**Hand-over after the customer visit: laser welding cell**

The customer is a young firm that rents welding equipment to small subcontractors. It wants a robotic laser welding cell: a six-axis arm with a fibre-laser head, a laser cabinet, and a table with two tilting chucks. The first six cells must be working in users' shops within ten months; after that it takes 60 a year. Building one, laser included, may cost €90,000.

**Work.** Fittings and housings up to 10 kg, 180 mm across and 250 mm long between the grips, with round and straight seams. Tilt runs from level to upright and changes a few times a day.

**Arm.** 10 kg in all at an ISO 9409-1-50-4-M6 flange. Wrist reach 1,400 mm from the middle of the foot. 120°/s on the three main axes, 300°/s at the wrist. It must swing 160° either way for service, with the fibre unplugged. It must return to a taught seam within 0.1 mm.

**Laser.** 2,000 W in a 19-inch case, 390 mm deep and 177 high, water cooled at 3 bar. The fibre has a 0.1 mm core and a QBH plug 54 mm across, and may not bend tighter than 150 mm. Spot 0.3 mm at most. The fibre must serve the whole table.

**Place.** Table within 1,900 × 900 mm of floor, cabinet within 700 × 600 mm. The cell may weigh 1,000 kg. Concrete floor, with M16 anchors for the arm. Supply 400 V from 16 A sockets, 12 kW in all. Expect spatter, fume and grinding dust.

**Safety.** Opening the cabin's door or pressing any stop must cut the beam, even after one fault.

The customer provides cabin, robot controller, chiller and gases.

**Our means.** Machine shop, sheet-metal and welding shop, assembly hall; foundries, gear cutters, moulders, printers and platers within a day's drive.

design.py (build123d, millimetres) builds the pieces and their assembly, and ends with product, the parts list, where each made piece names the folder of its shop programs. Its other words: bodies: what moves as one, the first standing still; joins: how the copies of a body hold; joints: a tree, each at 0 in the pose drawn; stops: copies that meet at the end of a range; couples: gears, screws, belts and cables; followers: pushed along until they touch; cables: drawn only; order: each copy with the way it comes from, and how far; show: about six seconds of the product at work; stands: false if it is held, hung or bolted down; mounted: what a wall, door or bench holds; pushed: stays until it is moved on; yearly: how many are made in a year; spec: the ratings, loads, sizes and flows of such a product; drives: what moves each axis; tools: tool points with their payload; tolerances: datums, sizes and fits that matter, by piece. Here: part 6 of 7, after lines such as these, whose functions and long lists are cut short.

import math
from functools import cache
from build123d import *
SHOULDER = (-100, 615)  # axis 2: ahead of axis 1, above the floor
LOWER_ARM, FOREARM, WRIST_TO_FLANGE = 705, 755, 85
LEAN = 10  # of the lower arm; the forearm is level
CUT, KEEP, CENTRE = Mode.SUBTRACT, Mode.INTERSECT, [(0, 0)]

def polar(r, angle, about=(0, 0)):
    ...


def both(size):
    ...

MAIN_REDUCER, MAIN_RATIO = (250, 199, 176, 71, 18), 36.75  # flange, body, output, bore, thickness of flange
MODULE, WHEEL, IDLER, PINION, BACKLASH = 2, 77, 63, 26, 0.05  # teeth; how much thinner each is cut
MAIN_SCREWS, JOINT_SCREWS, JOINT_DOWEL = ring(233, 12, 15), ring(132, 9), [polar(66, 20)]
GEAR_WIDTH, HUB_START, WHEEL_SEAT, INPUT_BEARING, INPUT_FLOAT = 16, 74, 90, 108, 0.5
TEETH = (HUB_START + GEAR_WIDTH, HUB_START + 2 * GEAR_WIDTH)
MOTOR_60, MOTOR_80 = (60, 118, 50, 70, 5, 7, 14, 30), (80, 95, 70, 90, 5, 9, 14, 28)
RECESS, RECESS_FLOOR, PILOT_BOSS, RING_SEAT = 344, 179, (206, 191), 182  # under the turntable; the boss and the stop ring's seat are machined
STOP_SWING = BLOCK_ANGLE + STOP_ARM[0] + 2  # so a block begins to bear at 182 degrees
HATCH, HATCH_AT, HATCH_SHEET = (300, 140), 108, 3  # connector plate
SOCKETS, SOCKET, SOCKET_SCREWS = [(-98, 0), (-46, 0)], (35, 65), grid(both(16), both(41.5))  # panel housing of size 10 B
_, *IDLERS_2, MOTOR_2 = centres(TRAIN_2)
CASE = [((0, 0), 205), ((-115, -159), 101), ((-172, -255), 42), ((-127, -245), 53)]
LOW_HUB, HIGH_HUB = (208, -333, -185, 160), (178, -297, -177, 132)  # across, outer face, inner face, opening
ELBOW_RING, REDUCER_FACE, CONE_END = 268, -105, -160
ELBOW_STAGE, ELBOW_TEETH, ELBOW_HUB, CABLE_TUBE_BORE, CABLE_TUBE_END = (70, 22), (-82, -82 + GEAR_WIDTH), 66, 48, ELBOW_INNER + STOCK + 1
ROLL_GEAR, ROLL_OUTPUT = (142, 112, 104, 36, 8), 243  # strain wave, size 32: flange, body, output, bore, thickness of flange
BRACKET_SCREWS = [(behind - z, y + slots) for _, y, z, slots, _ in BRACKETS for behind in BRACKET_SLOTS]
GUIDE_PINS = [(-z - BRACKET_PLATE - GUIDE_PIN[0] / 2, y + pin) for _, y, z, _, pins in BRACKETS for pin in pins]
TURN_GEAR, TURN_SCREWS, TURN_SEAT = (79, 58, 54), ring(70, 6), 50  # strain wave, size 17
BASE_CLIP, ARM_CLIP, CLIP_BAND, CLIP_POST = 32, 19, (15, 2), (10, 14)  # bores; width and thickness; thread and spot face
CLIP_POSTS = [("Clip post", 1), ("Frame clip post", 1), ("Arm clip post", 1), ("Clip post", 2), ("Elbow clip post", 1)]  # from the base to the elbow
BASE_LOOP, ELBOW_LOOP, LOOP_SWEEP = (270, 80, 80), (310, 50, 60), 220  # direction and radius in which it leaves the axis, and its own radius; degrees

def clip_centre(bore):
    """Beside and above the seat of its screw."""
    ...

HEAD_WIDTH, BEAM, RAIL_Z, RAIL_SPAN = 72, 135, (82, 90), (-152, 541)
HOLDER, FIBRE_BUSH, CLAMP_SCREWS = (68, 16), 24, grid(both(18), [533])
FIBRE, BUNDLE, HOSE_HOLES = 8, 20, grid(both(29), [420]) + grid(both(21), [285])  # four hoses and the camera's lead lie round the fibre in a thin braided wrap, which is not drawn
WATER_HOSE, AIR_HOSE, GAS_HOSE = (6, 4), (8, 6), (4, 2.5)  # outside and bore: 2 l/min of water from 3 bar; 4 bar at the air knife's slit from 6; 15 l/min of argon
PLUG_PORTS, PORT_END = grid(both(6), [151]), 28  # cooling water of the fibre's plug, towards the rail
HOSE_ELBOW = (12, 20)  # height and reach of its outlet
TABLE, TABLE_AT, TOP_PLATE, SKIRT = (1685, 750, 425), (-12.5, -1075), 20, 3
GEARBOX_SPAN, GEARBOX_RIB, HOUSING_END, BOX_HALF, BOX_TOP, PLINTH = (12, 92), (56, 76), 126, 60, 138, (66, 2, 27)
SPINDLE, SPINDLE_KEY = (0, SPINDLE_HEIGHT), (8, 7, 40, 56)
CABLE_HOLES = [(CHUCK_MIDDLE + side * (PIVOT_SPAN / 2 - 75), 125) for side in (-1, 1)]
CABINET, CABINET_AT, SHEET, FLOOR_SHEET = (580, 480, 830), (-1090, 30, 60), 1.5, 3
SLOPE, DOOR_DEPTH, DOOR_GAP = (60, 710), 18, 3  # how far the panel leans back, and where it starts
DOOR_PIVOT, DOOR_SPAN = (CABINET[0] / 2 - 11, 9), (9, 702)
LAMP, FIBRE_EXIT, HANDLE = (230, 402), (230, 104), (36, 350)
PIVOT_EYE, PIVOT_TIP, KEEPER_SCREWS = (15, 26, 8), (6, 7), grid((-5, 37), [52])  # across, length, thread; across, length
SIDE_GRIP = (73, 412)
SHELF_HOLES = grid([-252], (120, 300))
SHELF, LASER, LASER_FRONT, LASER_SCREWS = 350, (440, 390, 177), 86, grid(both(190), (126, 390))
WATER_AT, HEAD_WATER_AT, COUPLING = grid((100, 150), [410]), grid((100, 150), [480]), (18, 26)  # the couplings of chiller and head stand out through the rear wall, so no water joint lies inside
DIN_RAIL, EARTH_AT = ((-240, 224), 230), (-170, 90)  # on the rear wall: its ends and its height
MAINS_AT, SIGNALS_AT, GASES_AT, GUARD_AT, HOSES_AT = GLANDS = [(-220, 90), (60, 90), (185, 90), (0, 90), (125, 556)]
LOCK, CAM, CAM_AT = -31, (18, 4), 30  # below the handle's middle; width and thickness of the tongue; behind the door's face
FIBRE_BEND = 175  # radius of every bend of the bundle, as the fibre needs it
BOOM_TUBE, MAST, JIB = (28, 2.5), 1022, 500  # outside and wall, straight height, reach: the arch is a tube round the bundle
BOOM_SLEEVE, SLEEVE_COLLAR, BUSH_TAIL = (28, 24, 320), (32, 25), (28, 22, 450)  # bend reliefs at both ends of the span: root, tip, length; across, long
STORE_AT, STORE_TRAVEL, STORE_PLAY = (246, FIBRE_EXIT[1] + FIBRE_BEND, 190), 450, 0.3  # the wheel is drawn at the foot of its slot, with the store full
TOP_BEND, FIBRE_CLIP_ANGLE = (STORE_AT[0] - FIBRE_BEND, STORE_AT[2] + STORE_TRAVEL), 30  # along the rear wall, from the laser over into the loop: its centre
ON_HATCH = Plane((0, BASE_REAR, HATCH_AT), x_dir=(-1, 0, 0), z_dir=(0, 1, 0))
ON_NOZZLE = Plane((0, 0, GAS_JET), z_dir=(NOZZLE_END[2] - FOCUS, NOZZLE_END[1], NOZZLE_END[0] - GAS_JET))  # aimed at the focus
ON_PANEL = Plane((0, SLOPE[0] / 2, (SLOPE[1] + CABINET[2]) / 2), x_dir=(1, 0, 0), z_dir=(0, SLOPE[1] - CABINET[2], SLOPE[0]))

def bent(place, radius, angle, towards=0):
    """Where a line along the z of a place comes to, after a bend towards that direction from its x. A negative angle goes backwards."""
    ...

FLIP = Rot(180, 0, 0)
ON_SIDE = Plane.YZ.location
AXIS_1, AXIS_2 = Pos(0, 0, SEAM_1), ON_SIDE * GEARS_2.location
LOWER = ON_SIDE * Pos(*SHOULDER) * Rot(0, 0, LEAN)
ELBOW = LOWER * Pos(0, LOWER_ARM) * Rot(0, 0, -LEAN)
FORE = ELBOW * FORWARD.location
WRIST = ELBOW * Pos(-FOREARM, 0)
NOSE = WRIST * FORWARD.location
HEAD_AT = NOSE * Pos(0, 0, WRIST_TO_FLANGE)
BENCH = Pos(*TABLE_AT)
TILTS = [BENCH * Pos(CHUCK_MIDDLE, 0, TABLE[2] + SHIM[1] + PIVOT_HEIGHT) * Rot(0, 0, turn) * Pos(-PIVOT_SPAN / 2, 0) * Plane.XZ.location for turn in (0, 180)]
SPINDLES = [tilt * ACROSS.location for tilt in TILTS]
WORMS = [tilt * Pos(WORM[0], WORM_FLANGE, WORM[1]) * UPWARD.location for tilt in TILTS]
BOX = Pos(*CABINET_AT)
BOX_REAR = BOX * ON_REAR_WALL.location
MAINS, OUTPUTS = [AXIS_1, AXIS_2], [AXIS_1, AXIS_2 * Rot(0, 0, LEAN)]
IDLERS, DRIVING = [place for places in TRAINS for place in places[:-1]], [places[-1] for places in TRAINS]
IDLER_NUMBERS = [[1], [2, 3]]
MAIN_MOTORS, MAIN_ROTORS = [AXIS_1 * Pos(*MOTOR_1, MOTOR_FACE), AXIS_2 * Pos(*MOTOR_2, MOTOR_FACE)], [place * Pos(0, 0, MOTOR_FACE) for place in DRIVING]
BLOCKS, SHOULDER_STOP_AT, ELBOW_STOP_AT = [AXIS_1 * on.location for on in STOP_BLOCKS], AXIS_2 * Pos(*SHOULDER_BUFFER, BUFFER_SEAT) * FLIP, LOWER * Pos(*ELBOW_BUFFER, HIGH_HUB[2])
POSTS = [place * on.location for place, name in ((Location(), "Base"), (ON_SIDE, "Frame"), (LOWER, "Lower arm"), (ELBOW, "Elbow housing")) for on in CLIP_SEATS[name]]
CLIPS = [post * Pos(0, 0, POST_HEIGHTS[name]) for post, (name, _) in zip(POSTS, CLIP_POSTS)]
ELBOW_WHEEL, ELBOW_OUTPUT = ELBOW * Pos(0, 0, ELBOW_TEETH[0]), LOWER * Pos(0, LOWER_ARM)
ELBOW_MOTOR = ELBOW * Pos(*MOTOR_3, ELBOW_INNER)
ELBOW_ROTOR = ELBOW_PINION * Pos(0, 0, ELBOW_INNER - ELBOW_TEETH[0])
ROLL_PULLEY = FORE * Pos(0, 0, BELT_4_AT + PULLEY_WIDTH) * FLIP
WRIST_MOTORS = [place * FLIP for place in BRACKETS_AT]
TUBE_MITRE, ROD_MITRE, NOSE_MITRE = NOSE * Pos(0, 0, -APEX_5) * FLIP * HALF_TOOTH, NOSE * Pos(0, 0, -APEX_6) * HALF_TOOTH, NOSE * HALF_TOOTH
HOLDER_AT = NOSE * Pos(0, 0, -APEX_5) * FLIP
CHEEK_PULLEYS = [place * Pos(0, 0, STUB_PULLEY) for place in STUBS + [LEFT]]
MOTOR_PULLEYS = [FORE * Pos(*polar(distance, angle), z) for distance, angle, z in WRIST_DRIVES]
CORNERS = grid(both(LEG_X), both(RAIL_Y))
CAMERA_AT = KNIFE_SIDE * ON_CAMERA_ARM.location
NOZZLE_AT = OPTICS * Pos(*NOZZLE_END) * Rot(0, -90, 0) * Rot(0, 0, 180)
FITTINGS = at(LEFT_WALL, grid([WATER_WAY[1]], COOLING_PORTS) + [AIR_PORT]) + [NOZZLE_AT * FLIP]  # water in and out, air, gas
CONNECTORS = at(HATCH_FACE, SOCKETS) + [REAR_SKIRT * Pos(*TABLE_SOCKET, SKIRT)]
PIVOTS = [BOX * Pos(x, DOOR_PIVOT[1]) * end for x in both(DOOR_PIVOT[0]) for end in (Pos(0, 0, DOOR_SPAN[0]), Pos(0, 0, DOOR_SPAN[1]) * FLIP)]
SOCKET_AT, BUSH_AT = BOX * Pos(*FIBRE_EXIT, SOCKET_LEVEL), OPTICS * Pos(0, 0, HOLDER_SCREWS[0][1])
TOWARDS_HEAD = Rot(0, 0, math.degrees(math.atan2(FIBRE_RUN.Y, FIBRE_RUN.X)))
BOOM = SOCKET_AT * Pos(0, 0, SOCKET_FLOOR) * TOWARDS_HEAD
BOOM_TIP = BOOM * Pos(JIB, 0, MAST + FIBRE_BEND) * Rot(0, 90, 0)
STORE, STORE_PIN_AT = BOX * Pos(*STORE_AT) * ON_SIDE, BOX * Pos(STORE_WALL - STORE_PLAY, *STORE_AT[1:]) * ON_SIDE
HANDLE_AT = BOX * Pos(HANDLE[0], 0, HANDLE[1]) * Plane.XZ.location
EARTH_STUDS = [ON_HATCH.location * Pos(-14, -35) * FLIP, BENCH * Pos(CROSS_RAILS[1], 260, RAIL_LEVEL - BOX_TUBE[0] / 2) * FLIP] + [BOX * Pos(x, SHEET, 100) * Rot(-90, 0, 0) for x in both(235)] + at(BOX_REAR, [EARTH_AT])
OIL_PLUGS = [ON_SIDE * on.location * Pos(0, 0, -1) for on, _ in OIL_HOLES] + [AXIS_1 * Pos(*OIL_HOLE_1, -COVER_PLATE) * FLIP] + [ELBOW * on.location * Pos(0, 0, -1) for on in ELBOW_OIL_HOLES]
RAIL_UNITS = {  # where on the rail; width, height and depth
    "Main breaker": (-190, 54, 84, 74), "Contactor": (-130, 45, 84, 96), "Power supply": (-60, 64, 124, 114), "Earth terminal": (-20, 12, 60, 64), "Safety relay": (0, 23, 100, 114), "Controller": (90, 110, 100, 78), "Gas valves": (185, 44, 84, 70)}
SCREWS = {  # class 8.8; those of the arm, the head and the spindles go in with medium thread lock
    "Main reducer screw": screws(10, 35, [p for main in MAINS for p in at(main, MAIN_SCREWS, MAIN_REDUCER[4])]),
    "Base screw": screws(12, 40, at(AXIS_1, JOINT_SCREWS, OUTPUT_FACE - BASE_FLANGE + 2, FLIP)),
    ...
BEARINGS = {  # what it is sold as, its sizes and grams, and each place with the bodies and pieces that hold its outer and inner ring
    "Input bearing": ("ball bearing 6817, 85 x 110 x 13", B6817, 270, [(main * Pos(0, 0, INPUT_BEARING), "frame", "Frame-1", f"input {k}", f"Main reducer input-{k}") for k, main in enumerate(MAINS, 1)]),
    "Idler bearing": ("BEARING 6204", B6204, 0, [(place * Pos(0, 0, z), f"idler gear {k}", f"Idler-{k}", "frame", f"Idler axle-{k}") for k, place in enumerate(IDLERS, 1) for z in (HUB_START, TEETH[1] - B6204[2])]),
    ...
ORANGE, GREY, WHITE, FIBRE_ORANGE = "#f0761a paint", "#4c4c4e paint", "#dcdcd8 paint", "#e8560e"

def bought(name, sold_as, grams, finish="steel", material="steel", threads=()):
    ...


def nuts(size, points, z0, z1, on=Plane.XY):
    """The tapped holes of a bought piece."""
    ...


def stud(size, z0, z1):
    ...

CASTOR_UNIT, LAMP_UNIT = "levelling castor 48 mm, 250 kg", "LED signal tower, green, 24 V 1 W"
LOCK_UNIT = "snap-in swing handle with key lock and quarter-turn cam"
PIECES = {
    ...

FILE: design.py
    **bought("Pivot eye", "weld-on hinge block 15 x 15 x 26, tapped M8", 35, threads=nuts(PIVOT_EYE[2], CENTRE, PIVOT_EYE[1], 0)), **bought("Door handle", LOCK_UNIT, 110, "chrome", "zinc"), **bought("Door cam", LOCK_UNIT, 26, "zinc steel"),
    **bought("Castor fork", CASTOR_UNIT, 620, "zinc steel"), **bought("Castor wheel", CASTOR_UNIT, 52, "grey plastic", "PA6"),  # it stands on the castors' feet, so swivel and wheel have no joints
    **bought("Push button", "push button 22 mm, 24 V", 25, "#b4b4b4 plastic", "PC", stud(22, 0, -10)), **bought("Stop button", "emergency stop button 22 mm, two channels", 35, "#c8c8c8 plastic", "PC", stud(22, 0, -10)),
    **bought("Lamp stem", LAMP_UNIT, 45, "#77776c plastic", "ABS", stud(20, 0, -8)), **bought("Signal lamp", LAMP_UNIT, 60, "#3ce61e plastic", "PC"),
    **bought("Fibre bush", "split cable bush 20 x 24.5 with a tapered bend relief, 450 long, 95 Shore A", 100, f"{FIBRE_ORANGE} plastic", "TPU"),
    **bought("Boom sleeve", "split tapered bend relief for 28 mm tube, bore 22, 320 long, 95 Shore A", 70, f"{FIBRE_ORANGE} plastic", "TPU"),
    **bought("Socket sleeve", "knurled compression limiter for M4, 4.5 x 6 x 6", 0.7, "brass", "brass"), **bought("Fibre clip", f"rubber-lined clip DIN 3016, {BUNDLE} x 15", 15, "zinc steel"),
    **bought("Store wheel", "cable sheave 355 x 26 for 20 mm cable, plain bore 10", 680, "grey plastic", "PA6"), **bought("Store pin", "clevis pin 10 x 38 with a groove for DIN 6799", 31, "zinc steel"),
    **bought("Gland", "bulkhead gland M20", 5, "grey plastic", "PA6", stud(20, 0, -SHEET - 7)),
    **bought("Lock nut", "lock nut M20 x 1.5", 2, "grey plastic", "PA6", nuts(20, CENTRE, 0, 5)), **bought("Button nut", "lock nut M22 x 1.5", 2, "black plastic", "PA6", nuts(22, CENTRE, 0, 5)),
    **bought("Window seal", "face lip seal 32 x 36 x 5.4", 1, "black rubber", "rubber FKM"), **bought("Lens seal", "flat seal 33 x 37.5 x 2", 1, "black rubber", "rubber FKM"),
    **bought("Laser source", "fibre laser source 2000 W, 19 inch, 400 V 6 kW, water cooled, with interlock", 42000, "#30343a paint", threads=nuts(6, LASER_SCREWS, 0, 10)),
    **bought("Mounting rail", "DIN rail 35 x 7.5", 170, "zinc steel"), **bought("Main breaker", "circuit breaker, three poles and neutral, C16 400 V, rail clip", 340, "#d0d0cc plastic", "PA6"),
    **bought("Contactor", "contactor, three poles, 25 A, with mirror contact, coil 24 V, rail clip", 420, "#404044 plastic", "PA6"), **bought("Power supply", "power supply 230 V to 24 V 10 A, rail clip", 900, "aluminium", "aluminium"),
    **bought("Safety relay", "safety relay 24 V with two-channel inputs for stop and guard, monitored manual reset and feedback loop, rail clip", 200, "yellow plastic", "PA6"), **bought("Controller", "PLC 24 V with fieldbus, rail clip", 450, "#50545c plastic", "PC"),
    **bought("Earth terminal", "earth terminal block, four clamps of 4 mm2, rail clip", 30, "#9ac41e plastic", "PA6"),
    **bought("Gas valves", "two solenoid valves 24 V 2 W with throttles, for argon and air, 1100 l/min, rail clip", 260, "aluminium", "aluminium"),
    "Shoulder washer": {"bought": "ISO7089 M12"}, "Elbow washer": {"bought": "ISO7089 M10"}, "Connector nut": {"bought": "ISO4032 M4"}, "Earth nut": {"bought": "ISO4032 M5"}, "Castor nut": {"bought": "ISO4032 M6"}, "Foot nut": {"bought": "ISO4035 M16"},
    "Dowel": {"bought": "ISO2338 8x20"}, "Tilt pin": {"bought": "ISO2338 12x30"}, "Flange pin": {"bought": "ISO2338 6x14"}, "Forearm dowel": {"bought": "ISO2338 6x14"}, "Wrist dowel": {"bought": "ISO2338 4x10"},
    "Head dowel": {"bought": "ISO2338 6x14"}, "Table dowel": {"bought": "ISO2338 6x20"}, "Foot dowel": {"bought": "ISO2338 6x20"}, "Level pin": {"bought": "ISO2338 8x28"},
    "Cone dowel": {"bought": "ISO2338 10x24"}, "Guide pin": {"bought": "ISO2338 6x14"}, "Bracket washer": {"bought": "ISO7089 M6"}, "Entry stud": {"bought": "STUD M4x10"}, "Entry nut": {"bought": "ISO4032 M4"}, "Rear wall nut": {"bought": "ISO4032 M5"},
    "Store clip": {"bought": "DIN6799 8"}, "Fibre clip nut": {"bought": "ISO4032 M6"},
    **{name: {"bought": entry["bought"]} for name, entry in SCREWS.items()},
    **{f"{name} {side}": {"bought": sold_as, **({"material": "steel", "grams": round(grams * share)} if grams else {})} for name, (sold_as, _, grams, _) in BEARINGS.items() for side, share in (("outer", 0.6), ("inner", 0.4))},
}

# ================================================================ assembly: each step also enters its copies in their body and joins
BODIES, JOINS = {"ground": []}, []
UP, DOWN, TO_RIGHT, TO_LEFT, REAR, FRONT = (0, 0, 1), (0, 0, -1), (1, 0, 0), (-1, 0, 0), (0, 1, 0), (0, -1, 0)


def xyz(vector):
    return [round(value, 4) + 0 for value in vector]


def spot(place, x=0, y=0, z=0):
    return xyz((place * Pos(x, y, z)).position)


def heading(place, x=0, y=0, z=1):
    return xyz((place * Pos(x, y, z)).position - place.position)


def some(name, first, last):
    return [f"{name}-{k}" for k in range(first, last + 1)]


def move(way, travel):
    return {"from": xyz(way), "travel": travel} if way else {}


def put(body, copies, way=None, travel=0, to=(), how="press", **more):
    copies = [copies] if isinstance(copies, str) else copies
    BODIES.setdefault(body, []).extend(copies)
    JOINS.extend([copy, other, how] for copy in copies for other in ([to] if isinstance(to, str) else to))
    return [{"put": copies, **move(way, travel), **more}]


def unit(parts, way=None, travel=0):
    """The parts of one bought unit, each with its body."""
    for copy, body in parts.items():
        put(body, copy)
    return [{"put": list(parts), **move(way, travel)}]


def group(name, steps_aside, way=None, travel=0, **more):
    return [{"group": name, "steps": steps_aside}, {"put": [f"@{name}"], **move(way, travel), **more}]


def screw_in(body, name, first=1, count=None, travel=None):
    ways = {}
    for k, place in list(enumerate(SCREWS[name]["at"], 1))[first - 1:][:count]:
        ways.setdefault(tuple(heading(place)), []).append(f"{name}-{k}")
    return [step for way, copies in ways.items() for step in put(body, copies, way, travel or SCREWS[name]["length"] + 10)]


def press_bearing(name, k, way, travel=40, outer="press", inner="press"):
    """Rings drawn at their nominal size are light press fits (k5, K6), simplified. A ring without a join floats."""
    _, outer_body, housing, inner_body, shaft = BEARINGS[name][3][k - 1]
    JOINS.extend([f"{name} {side}-{k}", other, how] for side, other, how in (("outer", housing, outer), ("inner", shaft, inner)) if how)
    return unit({f"{name} outer-{k}": outer_body, f"{name} inner-{k}": inner_body}, way, travel)


def sealed_servo(name, k, body, rotor, place, seal, pinion, end):
    """A motor that reaches into oil: its shaft seal, its key, and the pinion with its washer and screw."""
    shaft_end = heading(place, z=-1)
    return (unit({f"{name}-{k}": body, f"{name} rotor-{k}": rotor}) + put(body, f"Motor seal-{seal}", shaft_end, 70, f"{name}-{k}") + put(rotor, f"{name} key-{k}", heading(place, 1, 0, 0), 12, f"{name} rotor-{k}")
            + put(rotor, pinion, shaft_end, 60) + put(rotor, f"{end} washer-{k}", shaft_end, 10) + screw_in(rotor, f"{end} screw", k, 1))


def bonded_hub(body, copy, shaft, way, screw, k):
    """Retaining compound carries the torque; the set screw on the shaft's flat places the hub and backs it up."""
    return put(body, copy, way, 45, shaft, "glue") + screw_in(body, screw, k, 1, 25)


def shrunk_wheel(body, copy, shaft, way, k):
    """A reducer's input shaft is supplied loose. It stands on the press's table while the warmed wheel is pushed on."""
    return put(body, shaft) + put(body, copy, way, 60, shaft) + screw_in(body, "Gear set screw", k, 1, 25)


def stop_pin(pin, sleeve_on_it, place, body, link):
    return put(body, pin, heading(place), 50, link) + put(body, sleeve_on_it, heading(place), 30, pin)


def hold_harness(body, k):
    """The clip is closed round the harness once that is drawn in, and the axis is in the middle of its range."""
    way, (post, n) = heading(POSTS[k - 1]), CLIP_POSTS[k - 1]
    return put(body, f"{post}-{n}", way, 20) + put(body, f"Harness clip-{k - 1}" if k > 1 else "Base harness clip-1", way, 12) + screw_in(body, "Clip screw", k, 1)


def wrist_motor(k, bracket, wheel):
    """It goes in on its bracket, past the rim of the lid's opening."""
    rotor = f"rotor {k + 3}"
    aside = (put("upper arm", bracket) + unit({f"Wrist motor-{k}": "upper arm", f"Wrist motor rotor-{k}": rotor}, REAR, 80) + screw_in("upper arm", "Wrist motor screw", 4 * k - 3, 4)
             + bonded_hub(rotor, wheel, f"Wrist motor rotor-{k}", FRONT, "Pulley set screw", 6 + k))
    return group(f"motor {k + 3}", aside, path=[[70, 0, 0], [0, 0, -6], [150, 0, 0]] if k == 1 else [[220, 0, 0]])


def oil_plugs(body, first, last):
    return [step for k in range(first, last + 1) for step in put(body, f"Oil plug-{k}", heading(OIL_PLUGS[k - 1]), 15)]


def idler_set(k):
    inward, outward = heading(IDLERS[k - 1]), heading(IDLERS[k - 1], z=-1)
    aside = (put("frame", f"Idler axle-{k}") + press_bearing("Idler bearing", 2 * k - 1, inward, 50) + put("frame", f"Idler spacer-{2 * k - 1}", inward, 40) + put(f"idler gear {k}", f"Idler-{k}", inward, 50)
             + press_bearing("Idler bearing", 2 * k, inward) + put("frame", f"Idler spacer-{2 * k}", inward, 20))
    JOINS.append([f"Idler axle-{k}", "Frame-1", "press"])
    swing = [heading(AXIS_2, z=-20), heading(AXIS_2, *(1.5 * (a - b) for a, b in zip(CASE[1][0], IDLERS_2[1])), 0), heading(AXIS_2, z=-130)]  # the last one lies under the rim
    return group(f"idler set {k}", aside, path=swing) if k == 3 else group(f"idler set {k}", aside, outward, 130)

def gear_train(k, link, cover, cover_screw):
    """It runs in oil; the faces of cover, reducer and motor get liquid gasket."""
    inward, outward, fast = heading(MAINS[k - 1]), heading(MAINS[k - 1], z=-1), f"input {k}"
    output, shaft, count = f"Main reducer output-{k}", f"Main reducer input-{k}", len(MAIN_SCREWS)
    stop = put("frame", some("Turntable buffer", 1, 2), DOWN, 40) + screw_in("frame", "Stop block screw") if k == 1 else stop_pin("Stop pin-1", "Buffer-1", SHOULDER_STOP_AT, "frame", cover)
    reducer = (put("frame", cover) + stop + unit({f"Main reducer case-{k}": "frame", output: link}, inward, 80) + screw_in("frame", "Main reducer screw", count * (k - 1) + 1, count)
               + group(f"input shaft {k}", shrunk_wheel(fast, f"Main wheel-{k}", shaft, inward, k) + press_bearing("Input bearing", k, inward, outer=None), inward, 50)
               + put(link, f"Main cable tube-{k}", outward, 210, output, "glue") + put(link, f"Main tube liner-{k}", outward, 240, f"Main cable tube-{k}"))
    return (put("frame", f"Main seal-{k}", outward, 140, "Frame-1") + [step for n in IDLER_NUMBERS[k - 1][::-1] for step in idler_set(n)]
            + group(f"motor {k}", sealed_servo("Main motor", k, "frame", f"rotor {k}", MAIN_ROTORS[k - 1], k, f"Motor pinion-{k}", "Pinion"), inward, 80) + screw_in("frame", "Main motor screw", 4 * k - 3, 4)
            + put("frame", some("Dowel", 2 * k - 1, 2 * k), outward, 25, "Frame-1") + group(f"cover {k}", reducer, outward, 150) + screw_in("frame", cover_screw))


def stub_set(k, housing, wheel, body, turning, way):
    """A short shaft in two bearings, between a mitre gear and a pulley."""
    back = [-value for value in way]
    return (put(body, housing) + press_bearing("Stub bearing", 2 * k - 1, back, 15) + put(turning, f"Stub shaft-{k}", way, 70) + press_bearing("Stub bearing", 2 * k, way, 30)
            + put(turning, f"Spacer ring-{2 * k - 1}", back, 25) + bonded_hub(turning, f"Mitre gear-{k}", f"Stub shaft-{k}", back, "Mitre set screw", k)
            + put(turning, f"Spacer ring-{2 * k}", way, 25) + bonded_hub(turning, wheel, f"Stub shaft-{k}", way, "Pulley set screw", k))


def earth_stud(k, body, sheet):
    return put(body, f"Earth stud-{k}", heading(EARTH_STUDS[k - 1]), 10, sheet, "weld") + put(body, f"Earth nut-{k}", heading(EARTH_STUDS[k - 1]), 15)


def through_side(back):
    """Off a shaft's end, and out through the side of the elbow housing."""
    return [[0, back, 0], [260, 0, 0]]


SHOULDER_STEPS = (put("frame", "Frame-1") + put("frame", some("Lead grommet", 1, 2), TO_RIGHT, 30, "Frame-1")
                  + gear_train(1, "ground", "Turntable cover-1", "Turntable cover screw") + gear_train(2, "lower arm", "Gear cover-1", "Gear cover screw") + oil_plugs("frame", 1, 4))
PLATE_STEPS = (put("ground", "Connector plate-1") + earth_stud(1, "ground", "Connector plate-1")
               + put("ground", ["Main connector-1", "Connector-1"], REAR, 30) + screw_in("ground", "Connector screw", 1, 8) + put("ground", some("Connector nut", 1, 8), FRONT, 10)
               + put("ground", some("Board spacer", 1, 6), FRONT, 10) + screw_in("ground", "Board screw", 1, 6) + put("ground", "Brake board-1", FRONT, 20) + screw_in("ground", "Board screw", 7)
               + put("ground", "Measuring unit-1", FRONT, 25) + screw_in("ground", "Measuring unit screw") + put("ground", "Button cover-1", REAR, 10) + put("ground", some("Cover knob", 1, 2), REAR, 12))
TUBE_STEPS = (put("forearm", "Tube bearing holder-1") + press_bearing("Drive tube bearing", 1, FRONT, 15, inner="glue") + press_bearing("Drive tube bearing", 2, REAR, 15, inner="glue")
              + group("needles", put("drive tube", "Drive tube-1") + put("drive tube", "Needle bearing-1", REAR, 20, "Drive tube-1") + put("drive tube", "Needle bearing-2", FRONT, 20, "Drive tube-1"), REAR, 60)
              + put("drive tube", "Tube spacer ring-1", FRONT, 25) + bonded_hub("drive tube", "Tube mitre gear-1", "Drive tube-1", FRONT, "Mitre set screw", 6))
WRIST_STEPS = (put("forearm", "Wrist housing-1")
               + group("rod", put("drive rod", "Drive rod-1") + bonded_hub("drive rod", "Mitre gear-4", "Drive rod-1", FRONT, "Mitre set screw", 4)
                       + press_bearing("Drive rod bearing", 2, FRONT, 20, outer="glue") + press_bearing("Drive rod bearing", 1, FRONT, 20, outer="glue"), REAR, 110)
               + group("tube", TUBE_STEPS, REAR, 510) + screw_in("forearm", "Holder screw"))
BELT_STEPS = (  # each belt goes on slack, over the rod's free end and the motor's pulley, which has no flanges; its bracket is then pulled outwards with a spring balance, and screwed down
    put("drive tube", "Tube pulley-1", to="Drive tube-1", how="glue", path=through_side(50)) + screw_in("drive tube", "Pulley set screw", 6, 1, 140) + put("upper arm", some("Guide pin", 1, len(GUIDE_PINS)), TO_RIGHT, 190, "Elbow housing-1")
    + wrist_motor(1, "Motor bracket-1", "Roll motor pulley-1") + wrist_motor(3, "Motor bracket-2", "Motor pulley-2") + wrist_motor(2, "High motor bracket-1", "Motor pulley-1")
    + put("upper arm", ["Roll belt-1", "Tube belt-1"], in_place="wound") + press_bearing("Drive tube bearing", 3, REAR, 30, outer=None, inner="glue")
    + put("upper arm", "Tube support-1", path=through_side(30)) + put("upper arm", some("Support dowel", 1, 2), TO_RIGHT, 190, "Elbow housing-1") + screw_in("upper arm", "Support screw")
    + put("drive rod", "Pulley-3", to="Drive rod-1", how="glue", path=through_side(30)) + screw_in("drive rod", "Pulley set screw", 5, 1, 140) + put("upper arm", "Motor belt-1", in_place="wound")
    + put("upper arm", some("Bracket washer", 1, len(BRACKET_SCREWS)), TO_RIGHT, 180) + screw_in("upper arm", "Bracket screw", travel=200))
UPPER_ARM_STEPS = (  # axis 3 runs in oil, so the screws of its reducer go in with sealant; the mitre gears' chambers are filled with semi-fluid grease
    put("upper arm", "Elbow housing-1") + put("upper arm", "Elbow seal-1", TO_LEFT, 60, "Elbow housing-1") + oil_plugs("upper arm", 5, 6)
    + group("elbow reducer", unit({"Elbow reducer case-1": "upper arm", "Elbow reducer output-1": "lower arm"})
            + group("elbow input shaft", shrunk_wheel("elbow input", "Elbow wheel-1", "Elbow reducer input-1", TO_RIGHT, 3), TO_RIGHT, 55)
            + put("lower arm", "Cable tube-1", TO_LEFT, 150, "Elbow reducer output-1", "glue") + put("lower arm", "Tube liner-1", TO_LEFT, 180, "Cable tube-1"), TO_LEFT, 70) + screw_in("upper arm", "Reducer screw")
    + put("upper arm", some("Cone dowel", 1, 2), TO_LEFT, 30, "Elbow housing-1") + put("upper arm", "Elbow cone-1", TO_LEFT, 90) + screw_in("upper arm", "Cone screw")
    + group("motor 3", sealed_servo("Elbow motor", 1, "upper arm", "rotor 3", ELBOW_ROTOR, 3, "Elbow pinion-1", "Elbow pinion"), TO_RIGHT, 230) + screw_in("upper arm", "Elbow motor screw")
    + group("roll gear", unit({"Roll gear case-1": "upper arm", "Roll gear output-1": "forearm", "Roll gear input-1": "roll input"})
            + bonded_hub("roll input", "Roll pulley-1", "Roll gear input-1", REAR, "Pulley set screw", 10), FRONT, 120) + screw_in("upper arm", "Roll gear screw")
    + group("pinned forearm", put("forearm", "Forearm tube-1") + put("forearm", "Forearm dowel-1", REAR, 15, "Forearm tube-1"), FRONT, 40) + screw_in("forearm", "Forearm screw", travel=340)
    + group("wrist", WRIST_STEPS, FRONT, 490) + screw_in("forearm", "Wrist screw", travel=120)
    + group("left stub", stub_set(1, "Bearing sleeve-1", "Stub pulley-1", "forearm", "left stub", TO_LEFT), TO_LEFT, 60) + group("right stub", stub_set(2, "Bearing sleeve-2", "Stub pulley-2", "forearm", "right stub", TO_RIGHT), TO_RIGHT, 60)
    + screw_in("forearm", "Sleeve screw") + screw_in("forearm", "Grease plug", 1, 1)
    + group("pinned tilt housing", put("tilt housing", "Tilt housing-1") + put("tilt housing", "Wrist dowel-1", TO_LEFT, 15, "Tilt housing-1"), FRONT, 130) + screw_in("tilt housing", "Grease plug", 2)
    + group("bend gear", unit({"Bend gear case-1": "forearm", "Bend gear output-1": "tilt housing", "Bend gear input-1": "bend input"}), TO_LEFT, 35)
    + screw_in("forearm", "Bend gear screw") + screw_in("tilt housing", "Tilt housing screw", travel=120) + bonded_hub("bend input", "Pulley-2", "Bend gear input-1", TO_LEFT, "Pulley set screw", 4)
    + group("trunnion", stub_set(3, "Trunnion-1", "Pulley-1", "tilt housing", "idler", TO_RIGHT) + press_bearing("Trunnion bearing", 1, TO_LEFT, 50), TO_RIGHT, 60) + screw_in("tilt housing", "Trunnion screw")
    + group("turn gear", unit({"Turn gear case-1": "tilt housing", "Turn gear output-1": "flange", "Turn gear input-1": "turn input"})
            + bonded_hub("turn input", "Mitre gear-5", "Turn gear input-1", REAR, "Mitre set screw", 5), FRONT, 60) + screw_in("tilt housing", "Turn gear screw")
    + group("pinned flange", put("flange", "Tool flange-1") + put("flange", "Wrist dowel-2", REAR, 15, "Tool flange-1") + put("flange", "Flange pin-1", FRONT, 15, "Tool flange-1"), FRONT, 15) + screw_in("flange", "Flange screw")
    + put("forearm", ["Left belt-1", "Right belt-1"], in_place="wound")
    + put("forearm", "Tension roller-1", TO_LEFT, 25) + put("forearm", "Tension roller-2", TO_RIGHT, 25) + screw_in("forearm", "Roller screw")
    + put("forearm", "Wrist cover-1", TO_LEFT, 30) + put("forearm", "Wrist cover-2", TO_RIGHT, 30) + screw_in("forearm", "Wrist cover screw")
    + BELT_STEPS)
OPTICS_STEPS = (
    put("flange", "Head body-1") + put("flange", "Passage plug-1", UP, 12) + put("flange", "Focus lens-1", UP, 100) + put("flange", "Lens spacer-1", UP, 100) + put("flange", "Lens seal-1", UP, 10) + put("flange", "Collimator lens-1", UP, 10)
    + put("flange", "Collimator barrel-1", UP, 80) + screw_in("flange", "Barrel set screw") + unit({"Fibre receiver-1": "flange", "Fibre plug-1": "flange"}, UP, 25)
    + group("drawer", put("flange", "Window drawer-1") + put("flange", "Protective window-1", UP, 15) + put("flange", "Window seal-1", UP, 15) + put("flange", "Drawer knob-1", FRONT, 10), FRONT, 70) + screw_in("flange", "Optics set screw")
    + put("flange", "Air knife-1", DOWN, 10) + screw_in("flange", "Air knife screw") + put("flange", some("Head dowel", 3, 4), REAR, 15, "Head body-1")
    + group("nozzle", put("flange", "Gas nozzle-1") + put("flange", "Gas tube-1", heading(NOZZLE_AT * ON_NOZZLE.location), 15, "Gas nozzle-1", "solder"), FRONT, 45) + screw_in("flange", "Nozzle screw")
    + put("flange", "Camera arm-1", TO_RIGHT, 10) + screw_in("flange", "Camera arm screw") + put("flange", "Seam camera-1", heading(CAMERA_AT), 10) + screw_in("flange", "Camera screw")
    + put("flange", "Side cover-1", TO_LEFT, 10) + screw_in("flange", "Side cover screw") + screw_in("flange", "Blanking screw")
    + put("flange", some("Water fitting", 1, 2) + ["Air fitting-1"], TO_LEFT, 10) + put("flange", ["Hose fitting-1"] + some("Thumb screw", 1, 2), TO_RIGHT, 25))
HEAD_STEPS = (group("pinned bracket", put("flange", "Head bracket-1") + put("flange", some("Head dowel", 1, 2), FRONT, 15, "Head bracket-1"), FRONT, 20) + screw_in("flange", "Head screw", travel=100)
              + put("flange", "Fibre rail-1", FRONT, 10) + screw_in("flange", "Rail screw") + group("optics", OPTICS_STEPS, FRONT, 10)
              + put("flange", "Fibre holder-1", FRONT, 10) + screw_in("flange", "Head body screw") + put("flange", "Fibre bush-1", FRONT, 20, "Fibre clamp-1", "clamp") + put("flange", "Fibre clamp-1", FRONT, 20) + screw_in("flange", "Fibre clamp screw"))
LOWER_ARM_STEPS = (put("lower arm", "Lower arm-1") + put("lower arm", some("Dowel", 6, 7), TO_RIGHT, 25, "Lower arm-1")
                   + stop_pin("Elbow stop pin-1", "Elbow buffer-1", ELBOW_STOP_AT, "lower arm", "Lower arm-1"))
ARM_STEPS = (put("ground", "Base-1") + put("ground", "Dowel-5", UP, 35, "Base-1") + put("stop ring", "Stop ring-1", UP, 40) + group("shoulder", SHOULDER_STEPS, UP, 70) + screw_in("ground", "Base screw")
             + group("connector plate", PLATE_STEPS, REAR, 70) + screw_in("ground", "Connector plate screw")
             + group("pinned arm", LOWER_ARM_STEPS, TO_LEFT, 40) + put("lower arm", some("Shoulder washer", 1, len(JOINT_SCREWS)), TO_LEFT, 130) + screw_in("lower arm", "Shoulder screw", travel=175)
             + group("upper arm", UPPER_ARM_STEPS, TO_RIGHT, 50)
             + put("lower arm", some("Elbow washer", 1, 8), TO_LEFT, 100) + screw_in("lower arm", "Elbow screw", travel=140)
             + [step for k, body in enumerate(("ground", "frame", "lower arm", "lower arm", "upper arm"), 1) for step in hold_harness(body, k)] + put("upper arm", "Elbow lid-1", TO_RIGHT, 20) + screw_in("upper arm", "Lid screw")
             + put("frame", "Cable cover-1", TO_RIGHT, 15) + screw_in("frame", "Cap screw", 1, 6) + put("lower arm", ["Shoulder cap-1", "Elbow cap-1"], TO_LEFT, 15) + screw_in("lower arm", "Cap screw", 7) + HEAD_STEPS)


def positioner(k):
    tilt, cradle, spindle, worm = TILTS[k - 1], f"cradle {k}", f"spindle {k}", f"worm {k}"
    ahead, behind = heading(tilt, 1, 0, 0), heading(tilt, -1, 0, 0)
    sides = [(2 * k - 1, heading(tilt)), (2 * k, heading(tilt, z=-1))]
    headstock = (put(cradle, f"Spindle housing-{k}") + press_bearing("Spindle bearing", 2 * k - 1, behind, 25) + put(spindle, f"Spindle spacer-{k}", ahead, 25) + press_bearing("Spindle bearing", 2 * k, ahead, 25)
                 + group(f"chuck {k}", put(spindle, f"Spindle-{k}") + put(spindle, f"Chuck-{k}", ahead, 10) + screw_in(spindle, "Chuck screw", 3 * k - 2, 3), ahead, 125))
    drive = (headstock + put(spindle, f"Spindle key-{k}", heading(SPINDLES[k - 1], 1, 0, 0), 10, f"Spindle-{k}")
             + unit({f"Worm gearbox case-{k}": cradle, f"Worm gearbox output-{k}": spindle, f"Worm gearbox input-{k}": worm}, behind, 90) + screw_in(cradle, "Spindle housing screw", 4 * k - 3, 4, 160)
             + put(spindle, f"Spindle washer-{k}", behind, 10) + screw_in(spindle, "Spindle screw", k, 1)
             + unit({f"Chuck motor-{k}": cradle, f"Chuck motor rotor-{k}": worm}, UP, 40) + screw_in(cradle, "Chuck motor screw", 4 * k - 3, 4)
             + put(cradle, f"Cradle-{k}", behind, 20) + screw_in(cradle, "Gearbox screw", 4 * k - 3, 4))
    for n, outward in sides:
        plate = (put("ground", f"Quadrant-{n}") + put("ground", [f"Level pin-{n}"] + some("Foot dowel", 2 * n - 1, 2 * n), outward, 35, f"Quadrant-{n}")
                 + put("ground", f"Angle foot-{n}", outward, 15) + screw_in("ground", "Foot screw", 3 * n - 2, 3))
        drive += (put(cradle, f"Tilt pin-{n}", outward, 30, f"Cradle-{k}") + put(cradle, f"Brake ring-{n}", outward, 10, f"Cradle-{k}", "glue")
                  + group(f"quadrant {n}", plate, outward, 30) + put(cradle, f"Tilt brake-{n}", outward, 40) + put(cradle, f"Clamp lever-{n}", outward, 40))
    drive += put("ground", f"Tie rod-{k}", behind, 40) + screw_in("ground", "Tie rod screw", 2 * k - 1, 2)
    return put("ground", some("Foot shim", 6 * k - 5, 6 * k), UP, 10) + group(f"positioner {k}", drive, UP, 20) + screw_in("ground", "Foot bolt", 6 * k - 5, 6)


def weld_frame():
    cross = some("Cross rail", 1, 4)
    order = put("ground", "Long rail-1") + put("ground", cross, UP, 70, some("Long rail", 1, 2), "weld") + put("ground", "Long rail-2", REAR, 10)
    for k, (x, y) in enumerate(CORNERS, 1):
        order += put("ground", f"Table leg-{k}", DOWN, 10, f"Long rail-{1 + (y > 0)}", "weld") + put("ground", f"Foot plate-{k}", DOWN, 10, f"Table leg-{k}", "weld")
    return (order + put("ground", "End skirt-1", TO_RIGHT, 10, cross[3], "weld") + put("ground", "End skirt-2", TO_LEFT, 10, cross[0], "weld")
            + put("ground", "Long skirt-1", FRONT, 10, "Long rail-1", "weld"))


def door(k, name, fittings, way_out, **way):
    """Its eyes are welded on before it is painted. It is held between the bushes, open or shut, and hung by screwing in its two pins."""
    body = name.lower()
    order = put(body, f"{name}-1") + put(body, some("Pivot eye", 2 * k - 1, 2 * k), REAR, 25, f"{name}-1", "weld") + earth_stud(2 + k, body, f"{name}-1")
    order = group(body, order + fittings, **way)
    for n, level, lift in zip((2 * k - 1, 2 * k), DOOR_SPAN, (40, -40)):
        order += put(body, f"Pivot pin-{n}", path=[[0, 0, lift], [0, 21, 0], [0, 0, SIDE_GRIP[1] - level - 1.3 * lift], *way_out])
    return order


JOINS.append(["Door handle-1", "Right door-1", "snap"])
SKIRT_STEPS = (put("ground", "Rear skirt-1") + put("ground", "Connector-2", REAR, 30) + screw_in("ground", "Connector screw", 9)
               + put("ground", some("Connector nut", 9, 12), FRONT, 10))
TABLE_STEPS = (weld_frame() + earth_stud(2, "ground", "Cross rail-2") + [step for k in range(1, 5) for step in group(f"foot {k}", put("ground", f"Levelling foot-{k}") + put("ground", f"Foot nut-{k}", UP, 50), DOWN, 50)]
               + group("rear skirt", SKIRT_STEPS, REAR, 30) + screw_in("ground", "Skirt screw")
               + put("ground", "Table top-1", UP, 10) + screw_in("ground", "Table top screw", travel=80) + put("ground", some("Table grommet", 1, 2), UP, 30, "Table top-1")
               + put("ground", some("Table dowel", 1, 4), UP, 15, "Table top-1") + positioner(1) + positioner(2))
CABINET_STEPS = (
    put("ground", "Cabinet floor-1") + put("ground", ["Pivot bush-1", "Pivot bush-3"], UP, 10, "Cabinet floor-1", "weld")
    + put("ground", "Cabinet shell-1", UP, 10, "Cabinet floor-1", "weld") + earth_stud(5, "ground", "Cabinet shell-1")
    + put("ground", "Store wall-1", FRONT, 490, ["Cabinet floor-1", "Cabinet shell-1"], "weld") + put("ground", "Shelf-1", UP, 510, ["Cabinet shell-1", "Store wall-1"], "weld")
    + group("roof", put("ground", "Cabinet roof-1", to="Cabinet shell-1", how="weld") + put("ground", ["Pivot bush-2", "Pivot bush-4"], DOWN, 10, "Cabinet roof-1", "weld")
            + put("ground", some("Entry stud", 1, 4), DOWN, 15, "Cabinet roof-1", "weld") + put("ground", "Boom bracket-1", REAR, 40, ["Cabinet roof-1", "Cabinet shell-1"], "weld"), FRONT, 490)  # all welding is done here, and the cabinet is painted
    + [step for k in range(1, 5) for step in unit({f"Castor fork-{k}": "ground", f"Castor wheel-{k}": "ground"}, DOWN, 10)] + screw_in("ground", "Castor screw")
    + put("ground", some("Castor nut", 1, 16), UP, 12) + put("ground", some("Shelf grommet", 1, 2), UP, 10, "Shelf-1")
    + put("ground", "Mounting rail-1", FRONT, 490) + screw_in("ground", "Rear wall screw") + put("ground", some("Rear wall nut", 1, 2), FRONT, 490)
    + put("ground", [f"{name}-1" for name in RAIL_UNITS], FRONT, 490, "Mounting rail-1", "clamp")  # by their own spring clips
    + put("ground", some("Gland", 1, len(GLANDS)), REAR, 15) + put("ground", some("Lock nut", 1, len(GLANDS)), FRONT, 20)
    + put("store", "Store wheel-1", path=[[0, 0, (SHELF + SLOPE[1]) / 2 - STORE_AT[2]], [0, -490, 0]])
    + put("store", "Store pin-1", path=[[-45, 0, 0], [0, -300, 0]]) + put("store", "Store clip-1", FRONT, 300, "Store pin-1", "snap")
    + put("ground", "Laser source-1", FRONT, 510) + screw_in("ground", "Laser screw")
    + put("ground", some("Push button", 1, 3) + ["Stop button-1"], heading(ON_PANEL.location), 45) + put("ground", some("Button nut", 1, 4), path=[heading(ON_PANEL.location, z=-45), [0, 0, -120], [0, -150, 0]])
    + put("ground", "Lamp stem-1", UP, 15) + put("ground", f"Lock nut-{len(GLANDS) + 1}", path=[[0, 0, -180], [-60, 0, 0], [0, -450, 0]]) + put("ground", "Signal lamp-1", UP, 10)
    + screw_in("ground", "Fibre clip screw") + put("ground", "Fibre clip-1", path=[[0, -20, 0], [-60, 0, -80], [0, -470, 0]]) + put("ground", "Fibre clip nut-1", path=[[0, -40, 0], [-60, 0, -80], [0, -450, 0]])
    + put("ground", "Entry plate-1", path=[[0, 0, -20], [0, 10, 0], [0, 0, -120], [0, -220, 0]]) + put("ground", some("Entry nut", 1, 4), path=[[0, 0, -180], [0, -200, 0]])
    + group("boom socket", put("ground", "Boom socket-1") + put("ground", some("Socket sleeve", 1, 2), DOWN, 10, "Boom socket-1"), path=[[0, 0, -150], [0, -150, 0]])
    + put("ground", some("Boom screw", 1, 2), path=[[0, 0, -100], [0, -150, 0]])
    + put("boom", "Fibre boom-1", UP, 80) + put("boom", "Boom sleeve-1", heading(BOOM_TIP), 30, "Fibre boom-1", "glue")
    + door(2, "Right door", unit({"Door handle-1": "right door", "Door cam-1": "door cam"}, FRONT, 45), [[-400, 0, 0], [0, -60, 0]], way=FRONT, travel=45)
    + put("ground", "Door keeper-1", path=[[-70, 0, 0], [0, -80, 0]]) + put("ground", some("Keeper screw", 1, 2), path=[[0, 0, -15], [-100, 0, 0], [0, -80, 0]])
    + door(1, "Left door", put("left door", "Door tab-1", REAR, 10, "Left door-1", "weld"), [[0, 43, 0], [-40, 0, 0]], path=[[-16, 0, 0], [0, -40, 0]])
    + put("ground", "Side grip-1", TO_LEFT, 20, "Cabinet shell-1", "snap"))
ORDER = ARM_STEPS + group("table", TABLE_STEPS, FRONT, 50) + group("cabinet", CABINET_STEPS, TO_LEFT, 50)

# ================================================================ motion
# Near the ends of their ranges, axes 2, 3 and 5 bring the arm or the head against the table or the elbow; the controller's zones keep them off.
# The zones also keep the arm off the fibre's boom, and the head within the length that the fibre's store pays out.
# Rated torque of axes 1 and 2: the motor's 10 N m through 108.8:1, less 2% for each spur mesh and 15% for the reducer.
AXES = [  # carrier, link, place, direction, range from this pose, motor, rated and peak torque, speed
    ("ground", "frame", AXIS_1, UP, (-180, 180), ("Main motor", 1), 885, 1900, 150),
    ("frame", "lower arm", AXIS_2, TO_RIGHT, (-100 - LEAN, 110 - LEAN), ("Main motor", 2), 870, 1900, 150),
    ("lower arm", "upper arm", ELBOW * Pos(0, 0, REDUCER_FACE), TO_RIGHT, (-235 + LEAN, 65 + LEAN), ("Elbow motor", 1), 390, 1000, 150),
    ("upper arm", "forearm", FORE * Pos(0, 0, ROLL_OUTPUT), FRONT, both(200), ("Wrist motor", 1), 55, 160, 360),
    ("forearm", "tilt housing", WRIST, TO_RIGHT, both(120), ("Wrist motor", 2), 39, 98, 360),
    ("tilt housing", "flange", HEAD_AT, FRONT, both(400), ("Wrist motor", 3), 21, 44, 450),
]
JOINTS, COUPLES, DRIVES = [], [], []


def hinge(name, on, moves, place, axis=None, **more):
    JOINTS.append({"name": name, "type": "hinge", "on": on, "moves": moves, "at": spot(place), "axis": xyz(axis or heading(place)), **more})


def geared(body, on, place, drive, between, **how):
    """A shaft that turns about the z of its place, in step with another."""
    hinge(body, on, body, place)
    COUPLES.append({"follows": body, "drive": drive, "between": between, **how})


def servo_drive(joint, name, k, rated, peak, speed, **more):
    DRIVES.append({"joint": joint, "by": [f"{name}-{k}", f"{name} rotor-{k}"], "rated": rated, "peak": peak, "speed": speed, **more})


for k, (carrier, link, place, direction, span, motor, *ratings) in enumerate(AXES, 1):
    hinge(f"axis {k}", carrier, link, place, direction, range=list(span))
    servo_drive(f"axis {k}", *motor, *ratings, brake=True, **({"with": f"axis {k - 1}"} if k > 4 else {}))  # motor 6 also turns with axis 4
for k, sense in ((1, -1), (2, 1)):  # on axis 1 the reducer's output stands still, and its case turns
    geared(f"input {k}", "frame", MAINS[k - 1] * Pos(0, 0, INPUT_BEARING), f"axis {k}", [f"Main reducer input-{k}", f"Main reducer output-{k}"], ratio=sense * MAIN_RATIO, unit=True)
    body, gear, count = f"input {k}", f"Main wheel-{k}", WHEEL
    for n in IDLER_NUMBERS[k - 1]:
        geared(f"idler gear {n}", "frame", IDLERS[n - 1] * Pos(0, 0, TEETH[0]), body, [f"Idler-{n}", gear], ratio=-count / IDLER)
        body, gear, count = f"idler gear {n}", f"Idler-{n}", IDLER
    geared(f"rotor {k}", "frame", MAIN_MOTORS[k - 1], body, [f"Motor pinion-{k}", gear], ratio=-IDLER / PINION)
hinge("stop ring", "ground", "stop ring", Pos(0, 0, RING_SEAT), range=list(both(STOP_SWING)))
geared("elbow input", "upper arm", ELBOW_WHEEL, "axis 3", ["Elbow reducer input-1", "Elbow reducer output-1"], ratio=-32.54, unit=True)
geared("rotor 3", "upper arm", ELBOW_MOTOR, "elbow input", ["Elbow pinion-1", "Elbow wheel-1"], ratio=-ELBOW_STAGE[0] / ELBOW_STAGE[1])
geared("roll input", "upper arm", ROLL_PULLEY * FLIP, "axis 4", ["Roll gear input-1", "Roll gear output-1"], ratio=-50, unit=True)
geared("rotor 4", "upper arm", MOTOR_PULLEYS[0], "roll input", ["Roll motor pulley-1", "Roll pulley-1"], belt="Roll belt-1")
geared("bend input", "forearm", CHEEK_PULLEYS[3], "axis 5", ["Bend gear input-1", "Bend gear output-1"], ratio=50, unit=True)
geared("left stub", "forearm", CHEEK_PULLEYS[0], "bend input", ["Stub pulley-1", "Pulley-2"], belt="Left belt-1")
geared("drive tube", "forearm", HOLDER_AT, "left stub", ["Tube mitre gear-1", "Mitre gear-1"], ratio=-1)
geared("rotor 5", "upper arm", MOTOR_PULLEYS[1], "drive tube", ["Motor pulley-1", "Tube pulley-1"], belt="Tube belt-1")
geared("turn input", "tilt housing", NOSE * Pos(0, 0, TURN_SEAT), "axis 6", ["Turn gear input-1", "Turn gear output-1"], ratio=-50, unit=True)
geared("idler", "tilt housing", CHEEK_PULLEYS[2], "turn input", ["Mitre gear-3", "Mitre gear-5"], ratio=-1)
geared("right stub", "forearm", CHEEK_PULLEYS[1], "idler", ["Stub pulley-2", "Pulley-1"], belt="Right belt-1")
geared("drive rod", "forearm", ROD_MITRE, "right stub", ["Mitre gear-4", "Mitre gear-2"], ratio=-1)
geared("rotor 6", "upper arm", MOTOR_PULLEYS[2], "drive rod", ["Motor pulley-2", "Pulley-3"], belt="Motor belt-1")
for k in (1, 2):
    hinge(f"tilt {k}", "ground", f"cradle {k}", TILTS[k - 1], range=[0, 90], holds_by=[f"Clamp lever-{2 * k - 1}", f"Quadrant-{2 * k - 1}"])
    hinge(f"chuck {k}", f"cradle {k}", f"spindle {k}", SPINDLES[k - 1] * Pos(*SPINDLE, HOUSING_END))
    geared(f"worm {k}", f"cradle {k}", WORMS[k - 1], f"chuck {k}", [f"Worm gearbox input-{k}", f"Worm gearbox output-{k}"], ratio=40, unit=True)
    servo_drive(f"chuck {k}", "Chuck motor", k, 20, 60, 180)
hinge("right door", "ground", "right door", PIVOTS[2], UP, range=[0, 185], holds_by="hand", after={"door lock": 90})
hinge("left door", "ground", "left door", PIVOTS[0], DOWN, range=[0, 185], holds_by="hand", after={"door lock": 90, "right door": 95})
hinge("door lock", "right door", "door cam", HANDLE_AT * Pos(0, LOCK), REAR, range=[0, 90], holds_by=["Door cam-1", "Door handle-1"])
hinge("boom", "ground", "boom", BOOM, range=[-45, 135], holds_by="load", lifts_off=True)  # the bundle's pull swings the boom and lifts the store
JOINTS.append({"name": "store", "type": "turn-slide", "on": "ground", "moves": "store", "at": spot(STORE), "axis": xyz(UP), "about": heading(STORE), "range": {"slide": [0, STORE_TRAVEL]}, "holds_by": "load"})


def cable(d, *points, finish="black rubber"):
    """Each point: body, place, position in that place, and the way that the cable runs there."""
    return {"d": d, "finish": finish, "through": [[body, spot(place, *position), heading(place, *way)] for body, place, position, way in points]}


FLOOR = Location()


LANES = [(13.8, 6.3), (13.8, -6.3), (4.5, 0), (-1.9, -5.7), (-6, 0), (-1.9, 5.7)]  # of motors 1 to 6 in the harness, from the middle of the four that go up the arm


def breakout(k):
    """Where a motor's cable ends behind its connector, and its brake and resolver leads branch off."""
    socket_at, y = (SOCKETS[0], 24 * k - 12) if k < 2 else (SOCKETS[1], 13 * k - 45.5)
    return socket_at[0], y, HATCH_SHEET - 16


def through_clip(body, k, bore, x, z, way):
    beside, above = clip_centre(bore)
    return [(body, CLIPS[k], (beside + x, way * y, above + z), (0, way, 0)) for y in both(CLIP_BAND[0] / 2)]


def in_lane(body, places, x, y):
    return [(body, place, (x, y, 0), UP) for place in places]


def harness_loop(axis, clip, bore, sizes, way):
    """From an axis, forwards or backwards: a quarter bend out to the level of a clip, and round towards it."""
    direction, bend, radius = sizes
    level = (axis.inverse() * clip * Pos(0, 0, clip_centre(bore)[1])).position.Z
    start = axis * Pos(0, 0, level - way * bend)
    return [start] + [bent(bent(start, bend, way * 90, direction), radius, way * LOOP_SWEEP * k / 4, direction - 90) for k in range(5)]


def up_the_base(k):
    """From a connector at the rear through the base's clip; from there loose round the loop and up the cable tube of axis 1, side by side with five others."""
    u, v = LANES[k][0] - (BASE_CLIP - ARM_CLIP) / 2, LANES[k][1]
    over_the_rest, top = [("ground", FLOOR, (55, 310, 133 - v), (-0.3, -1, -0.1))] * (k < 2), Pos(0, 0, 355)
    return [("ground", ON_HATCH.location, breakout(k), DOWN), *over_the_rest, *through_clip("ground", 0, BASE_CLIP, -u, v, 1),
            *in_lane("ground", harness_loop(FLOOR, CLIPS[0], BASE_CLIP, BASE_LOOP, -1)[::-1], u, v), *in_lane("frame", [top, bent(top, 60, 45, -20)], u, v)]


def up_the_arm(k):
    """On from clip to clip, through the shoulder's reducer, the lower arm and the elbow's reducer, and round the loop behind the lid."""
    u, v = LANES[k]
    inward, beside, _ = Vector(v, -u).rotate(Axis.Z, -ELBOW_LOOP[0])
    return up_the_base(k) + [*through_clip("frame", 1, ARM_CLIP, v, u, 1), ("frame", ON_SIDE * Pos(*SHOULDER), (v, u, 65), DOWN),
                             ("lower arm", LOWER, (v, u, LOW_HUB[2] - 66), DOWN), *through_clip("lower arm", 2, ARM_CLIP, v, -u, -1), *through_clip("lower arm", 3, ARM_CLIP, v, -u, -1),
                             ("lower arm", LOWER, (v, LOWER_ARM - u, HIGH_HUB[2] - 38), UP), *in_lane("upper arm", harness_loop(ELBOW, CLIPS[4], ARM_CLIP, ELBOW_LOOP, 1), v, -u),
                             *through_clip("upper arm", 4, ARM_CLIP, beside, -inward, -1)]


def round_the_post(radius):
    """Past the elbow's clip a cable turns away from the lid, and runs to the rear under the clip's post."""
    return [("upper arm", ELBOW, *point) for point in (((-78, radius, 98), DOWN), ((-78, 0, 98 - radius), FRONT), *(((x, -33, 98 - radius), TO_RIGHT) for x in (-45, -14)))]


def wrist_plug(k):
    return ("upper arm", WRIST_MOTORS[k], (12, MOTOR_60[0] / 2 - 10, MOTOR_60[1] + 7), TO_LEFT)


def to_chuck(k, side):
    x, y = CABLE_HOLES[k - 1]
    return cable(7, ("ground", CONNECTORS[2], (0, 12 * side, -16), DOWN), ("ground", BENCH, (x, y, 290), UP), ("ground", BENCH, (x, y, TABLE[2] + 10), UP), ("ground", BENCH, (x, y + 55, TABLE[2] + 170), UP),
                 (f"cradle {k}", WORMS[k - 1], (side * MOTOR_80[0] / 2, 0, 20), (-side, 0, 0)))


def in_cabinet(d, *points, finish="black rubber"):
    return cable(d, *(("ground", *point) for point in points), finish=finish)


def terminal(name, side, leaving, x=0, row=0):
    """On top of a rail unit (side 1) or under it."""
    centre, _, height, _ = RAIL_UNITS[name]
    return BOX_REAR, (centre + x, DIN_RAIL[1] + side * height / 2, 40 + 16 * row), (0, side if leaving else -side, 0)


def past_shelf(hole, lane):
    """Through the front or the rear grommet, in one of eight lanes."""
    return BOX, (*polar(11, 45 * lane, SHELF_HOLES[hole]), SHELF), UP


def to_shelf(lane):
    """From the rail, forward under the shelf, and up through the front grommet."""
    x, y = polar(11, 45 * lane, SHELF_HOLES[0])
    return (BOX, (x, y + 50, SHELF - 50), FRONT), past_shelf(0, lane), (BOX, (x, y, SHELF + 60), UP)

def past_laser(lane):
    """From the rail, to the left under the shelf, and up through the rear grommet to the laser's top."""
    (a, b), (x, y) = polar(11, 45 * lane), SHELF_HOLES[1]
    return *((BOX, (along, y + b, SHELF - 100 + a), TO_LEFT) for along in (-60, x + 60)), (BOX, (x + a, y + b, SHELF - 40), UP), past_shelf(1, lane), (BOX, (x + a, y + b, LASER_TOP), UP)


def top_bend(angle):
    """So far back from the loop's fixed leg towards the laser."""
    return bent(BOX * Pos(STORE_AT[0], CABINET[1] - SHEET - clip_centre(BUNDLE)[1], TOP_BEND[1]) * FLIP, FIBRE_BEND, -angle, 180) * TOWARDS_HEAD


def over_the_arch(a, b):
    """Through the clip, down round the store's wheel, up through the boom, and across to the bush on the head."""
    loop = [bent(BOX * Pos(STORE_AT[0], FIBRE_EXIT[1], STORE_AT[2]), FIBRE_BEND, angle, 90) * TOWARDS_HEAD for angle in range(-180, 1, 45)]
    boom = [bent(BOOM * Pos(0, 0, MAST), FIBRE_BEND, angle) for angle in (0, 45, 90)] + [BOOM_TIP * Pos(0, 0, BOOM_SLEEVE[2])]
    bush = [bent(BUSH_AT * Pos(0, 0, HOLDER[1] / 2) * TOWARDS_HEAD * Rot(0, 180, 0), FIBRE_BEND, angle) for angle in (-90, -45, 0)]
    return (in_lane("ground", [top_bend(angle) for angle in (90, FIBRE_CLIP_ANGLE, 0)], a, b) + in_lane("store", loop, a, b) + in_lane("ground", [SOCKET_AT * TOWARDS_HEAD], a, b) + in_lane("boom", boom, a, b)
            + in_lane("flange", [bush[0] * Pos(0, 0, FIBRE_BEND * math.pi / 2 - BUSH_TAIL[2]), *bush, bush[-1] * Pos(0, 0, 25)], a, b))


def in_bundle(d, angle):
    """A hose or lead lies on the fibre, at that angle from the air hose."""
    return polar((FIBRE + d) / 2, BUNDLE_TURN + angle, FIBRE_LANE)


def to_head(d, angle, source, hole, behind, *ending):
    """A hose or lead in the bundle; under the holder it passes through a hole of the rail, and turns down so far behind it."""
    x, y = hole
    down = [((x, y, RAIL_Z[1] + 2), DOWN), ((x, y, RAIL_Z[0] - 2), DOWN), ((x, y - behind, RAIL_Z[0] - 2 - behind), FRONT)]
    return cable(d, *(("ground", *point) for point in source), *over_the_arch(*in_bundle(d, angle)), *(("flange", HEAD_AT, *point) for point in down), *(("flange", *point) for point in ending), finish=FIBRE_COLOUR)


def from_coupling(k):
    """A water hose starts behind the cabinet, and passes through it in one piece."""
    (x, z), lane = HEAD_WATER_AT[k], HOSES_AT[0] + (k - 0.5) * WATER_HOSE[0]
    return [(BOX, (x, LASER_FRONT + LASER[1] + COUPLING[1], z), REAR), (BOX_REAR, ((x + lane) / 2, (z + HOSES_AT[1]) / 2, -60), REAR),
            *((BOX_REAR, (lane, HOSES_AT[1], depth), UP) for depth in (-20, 20)), (BOX, (70, 405, HOSES_AT[1] + 20 + 10 * k), (-1, 0, 0.5)), (BOX, (15 * k - 45, 456 + 17 * k, 700), (0.2, 0, 1))]


def into_plug(k):
    """From behind the rail to a water port of the fibre's plug."""
    return [(HEAD_AT, (*PLUG_PORTS[k], z), UP) for z in (RAIL_Z[0] - 2, BEAM - PORT_END)]


def into_elbow(k):
    level, reach = HOSE_ELBOW
    return [(FITTINGS[k], (x, 0, level), TO_RIGHT) for x in (-reach, -8)]


def into_fitting(k):
    return (FITTINGS[k], (0, 0, 22), DOWN), (FITTINGS[k], (0, 0, 6), DOWN)


def earth_wire(start, body, k, *between):
    return cable(4, ("ground", *start), *(("ground", *point) for point in between), (body, EARTH_STUDS[k], (0, 0, 12), DOWN), finish=EARTH_COLOUR)


LASER_TOP = SHELF + LASER[2]
FIBRE_COLOUR, EARTH_COLOUR = f"{FIBRE_ORANGE} rubber", "#9ac41e plastic"
BUNDLE_TURN = 33  # at the head, the air hose lies towards the rail
FIBRE_LANE = polar(BUNDLE / 2 - AIR_HOSE[0] - FIBRE / 2, BUNDLE_TURN)
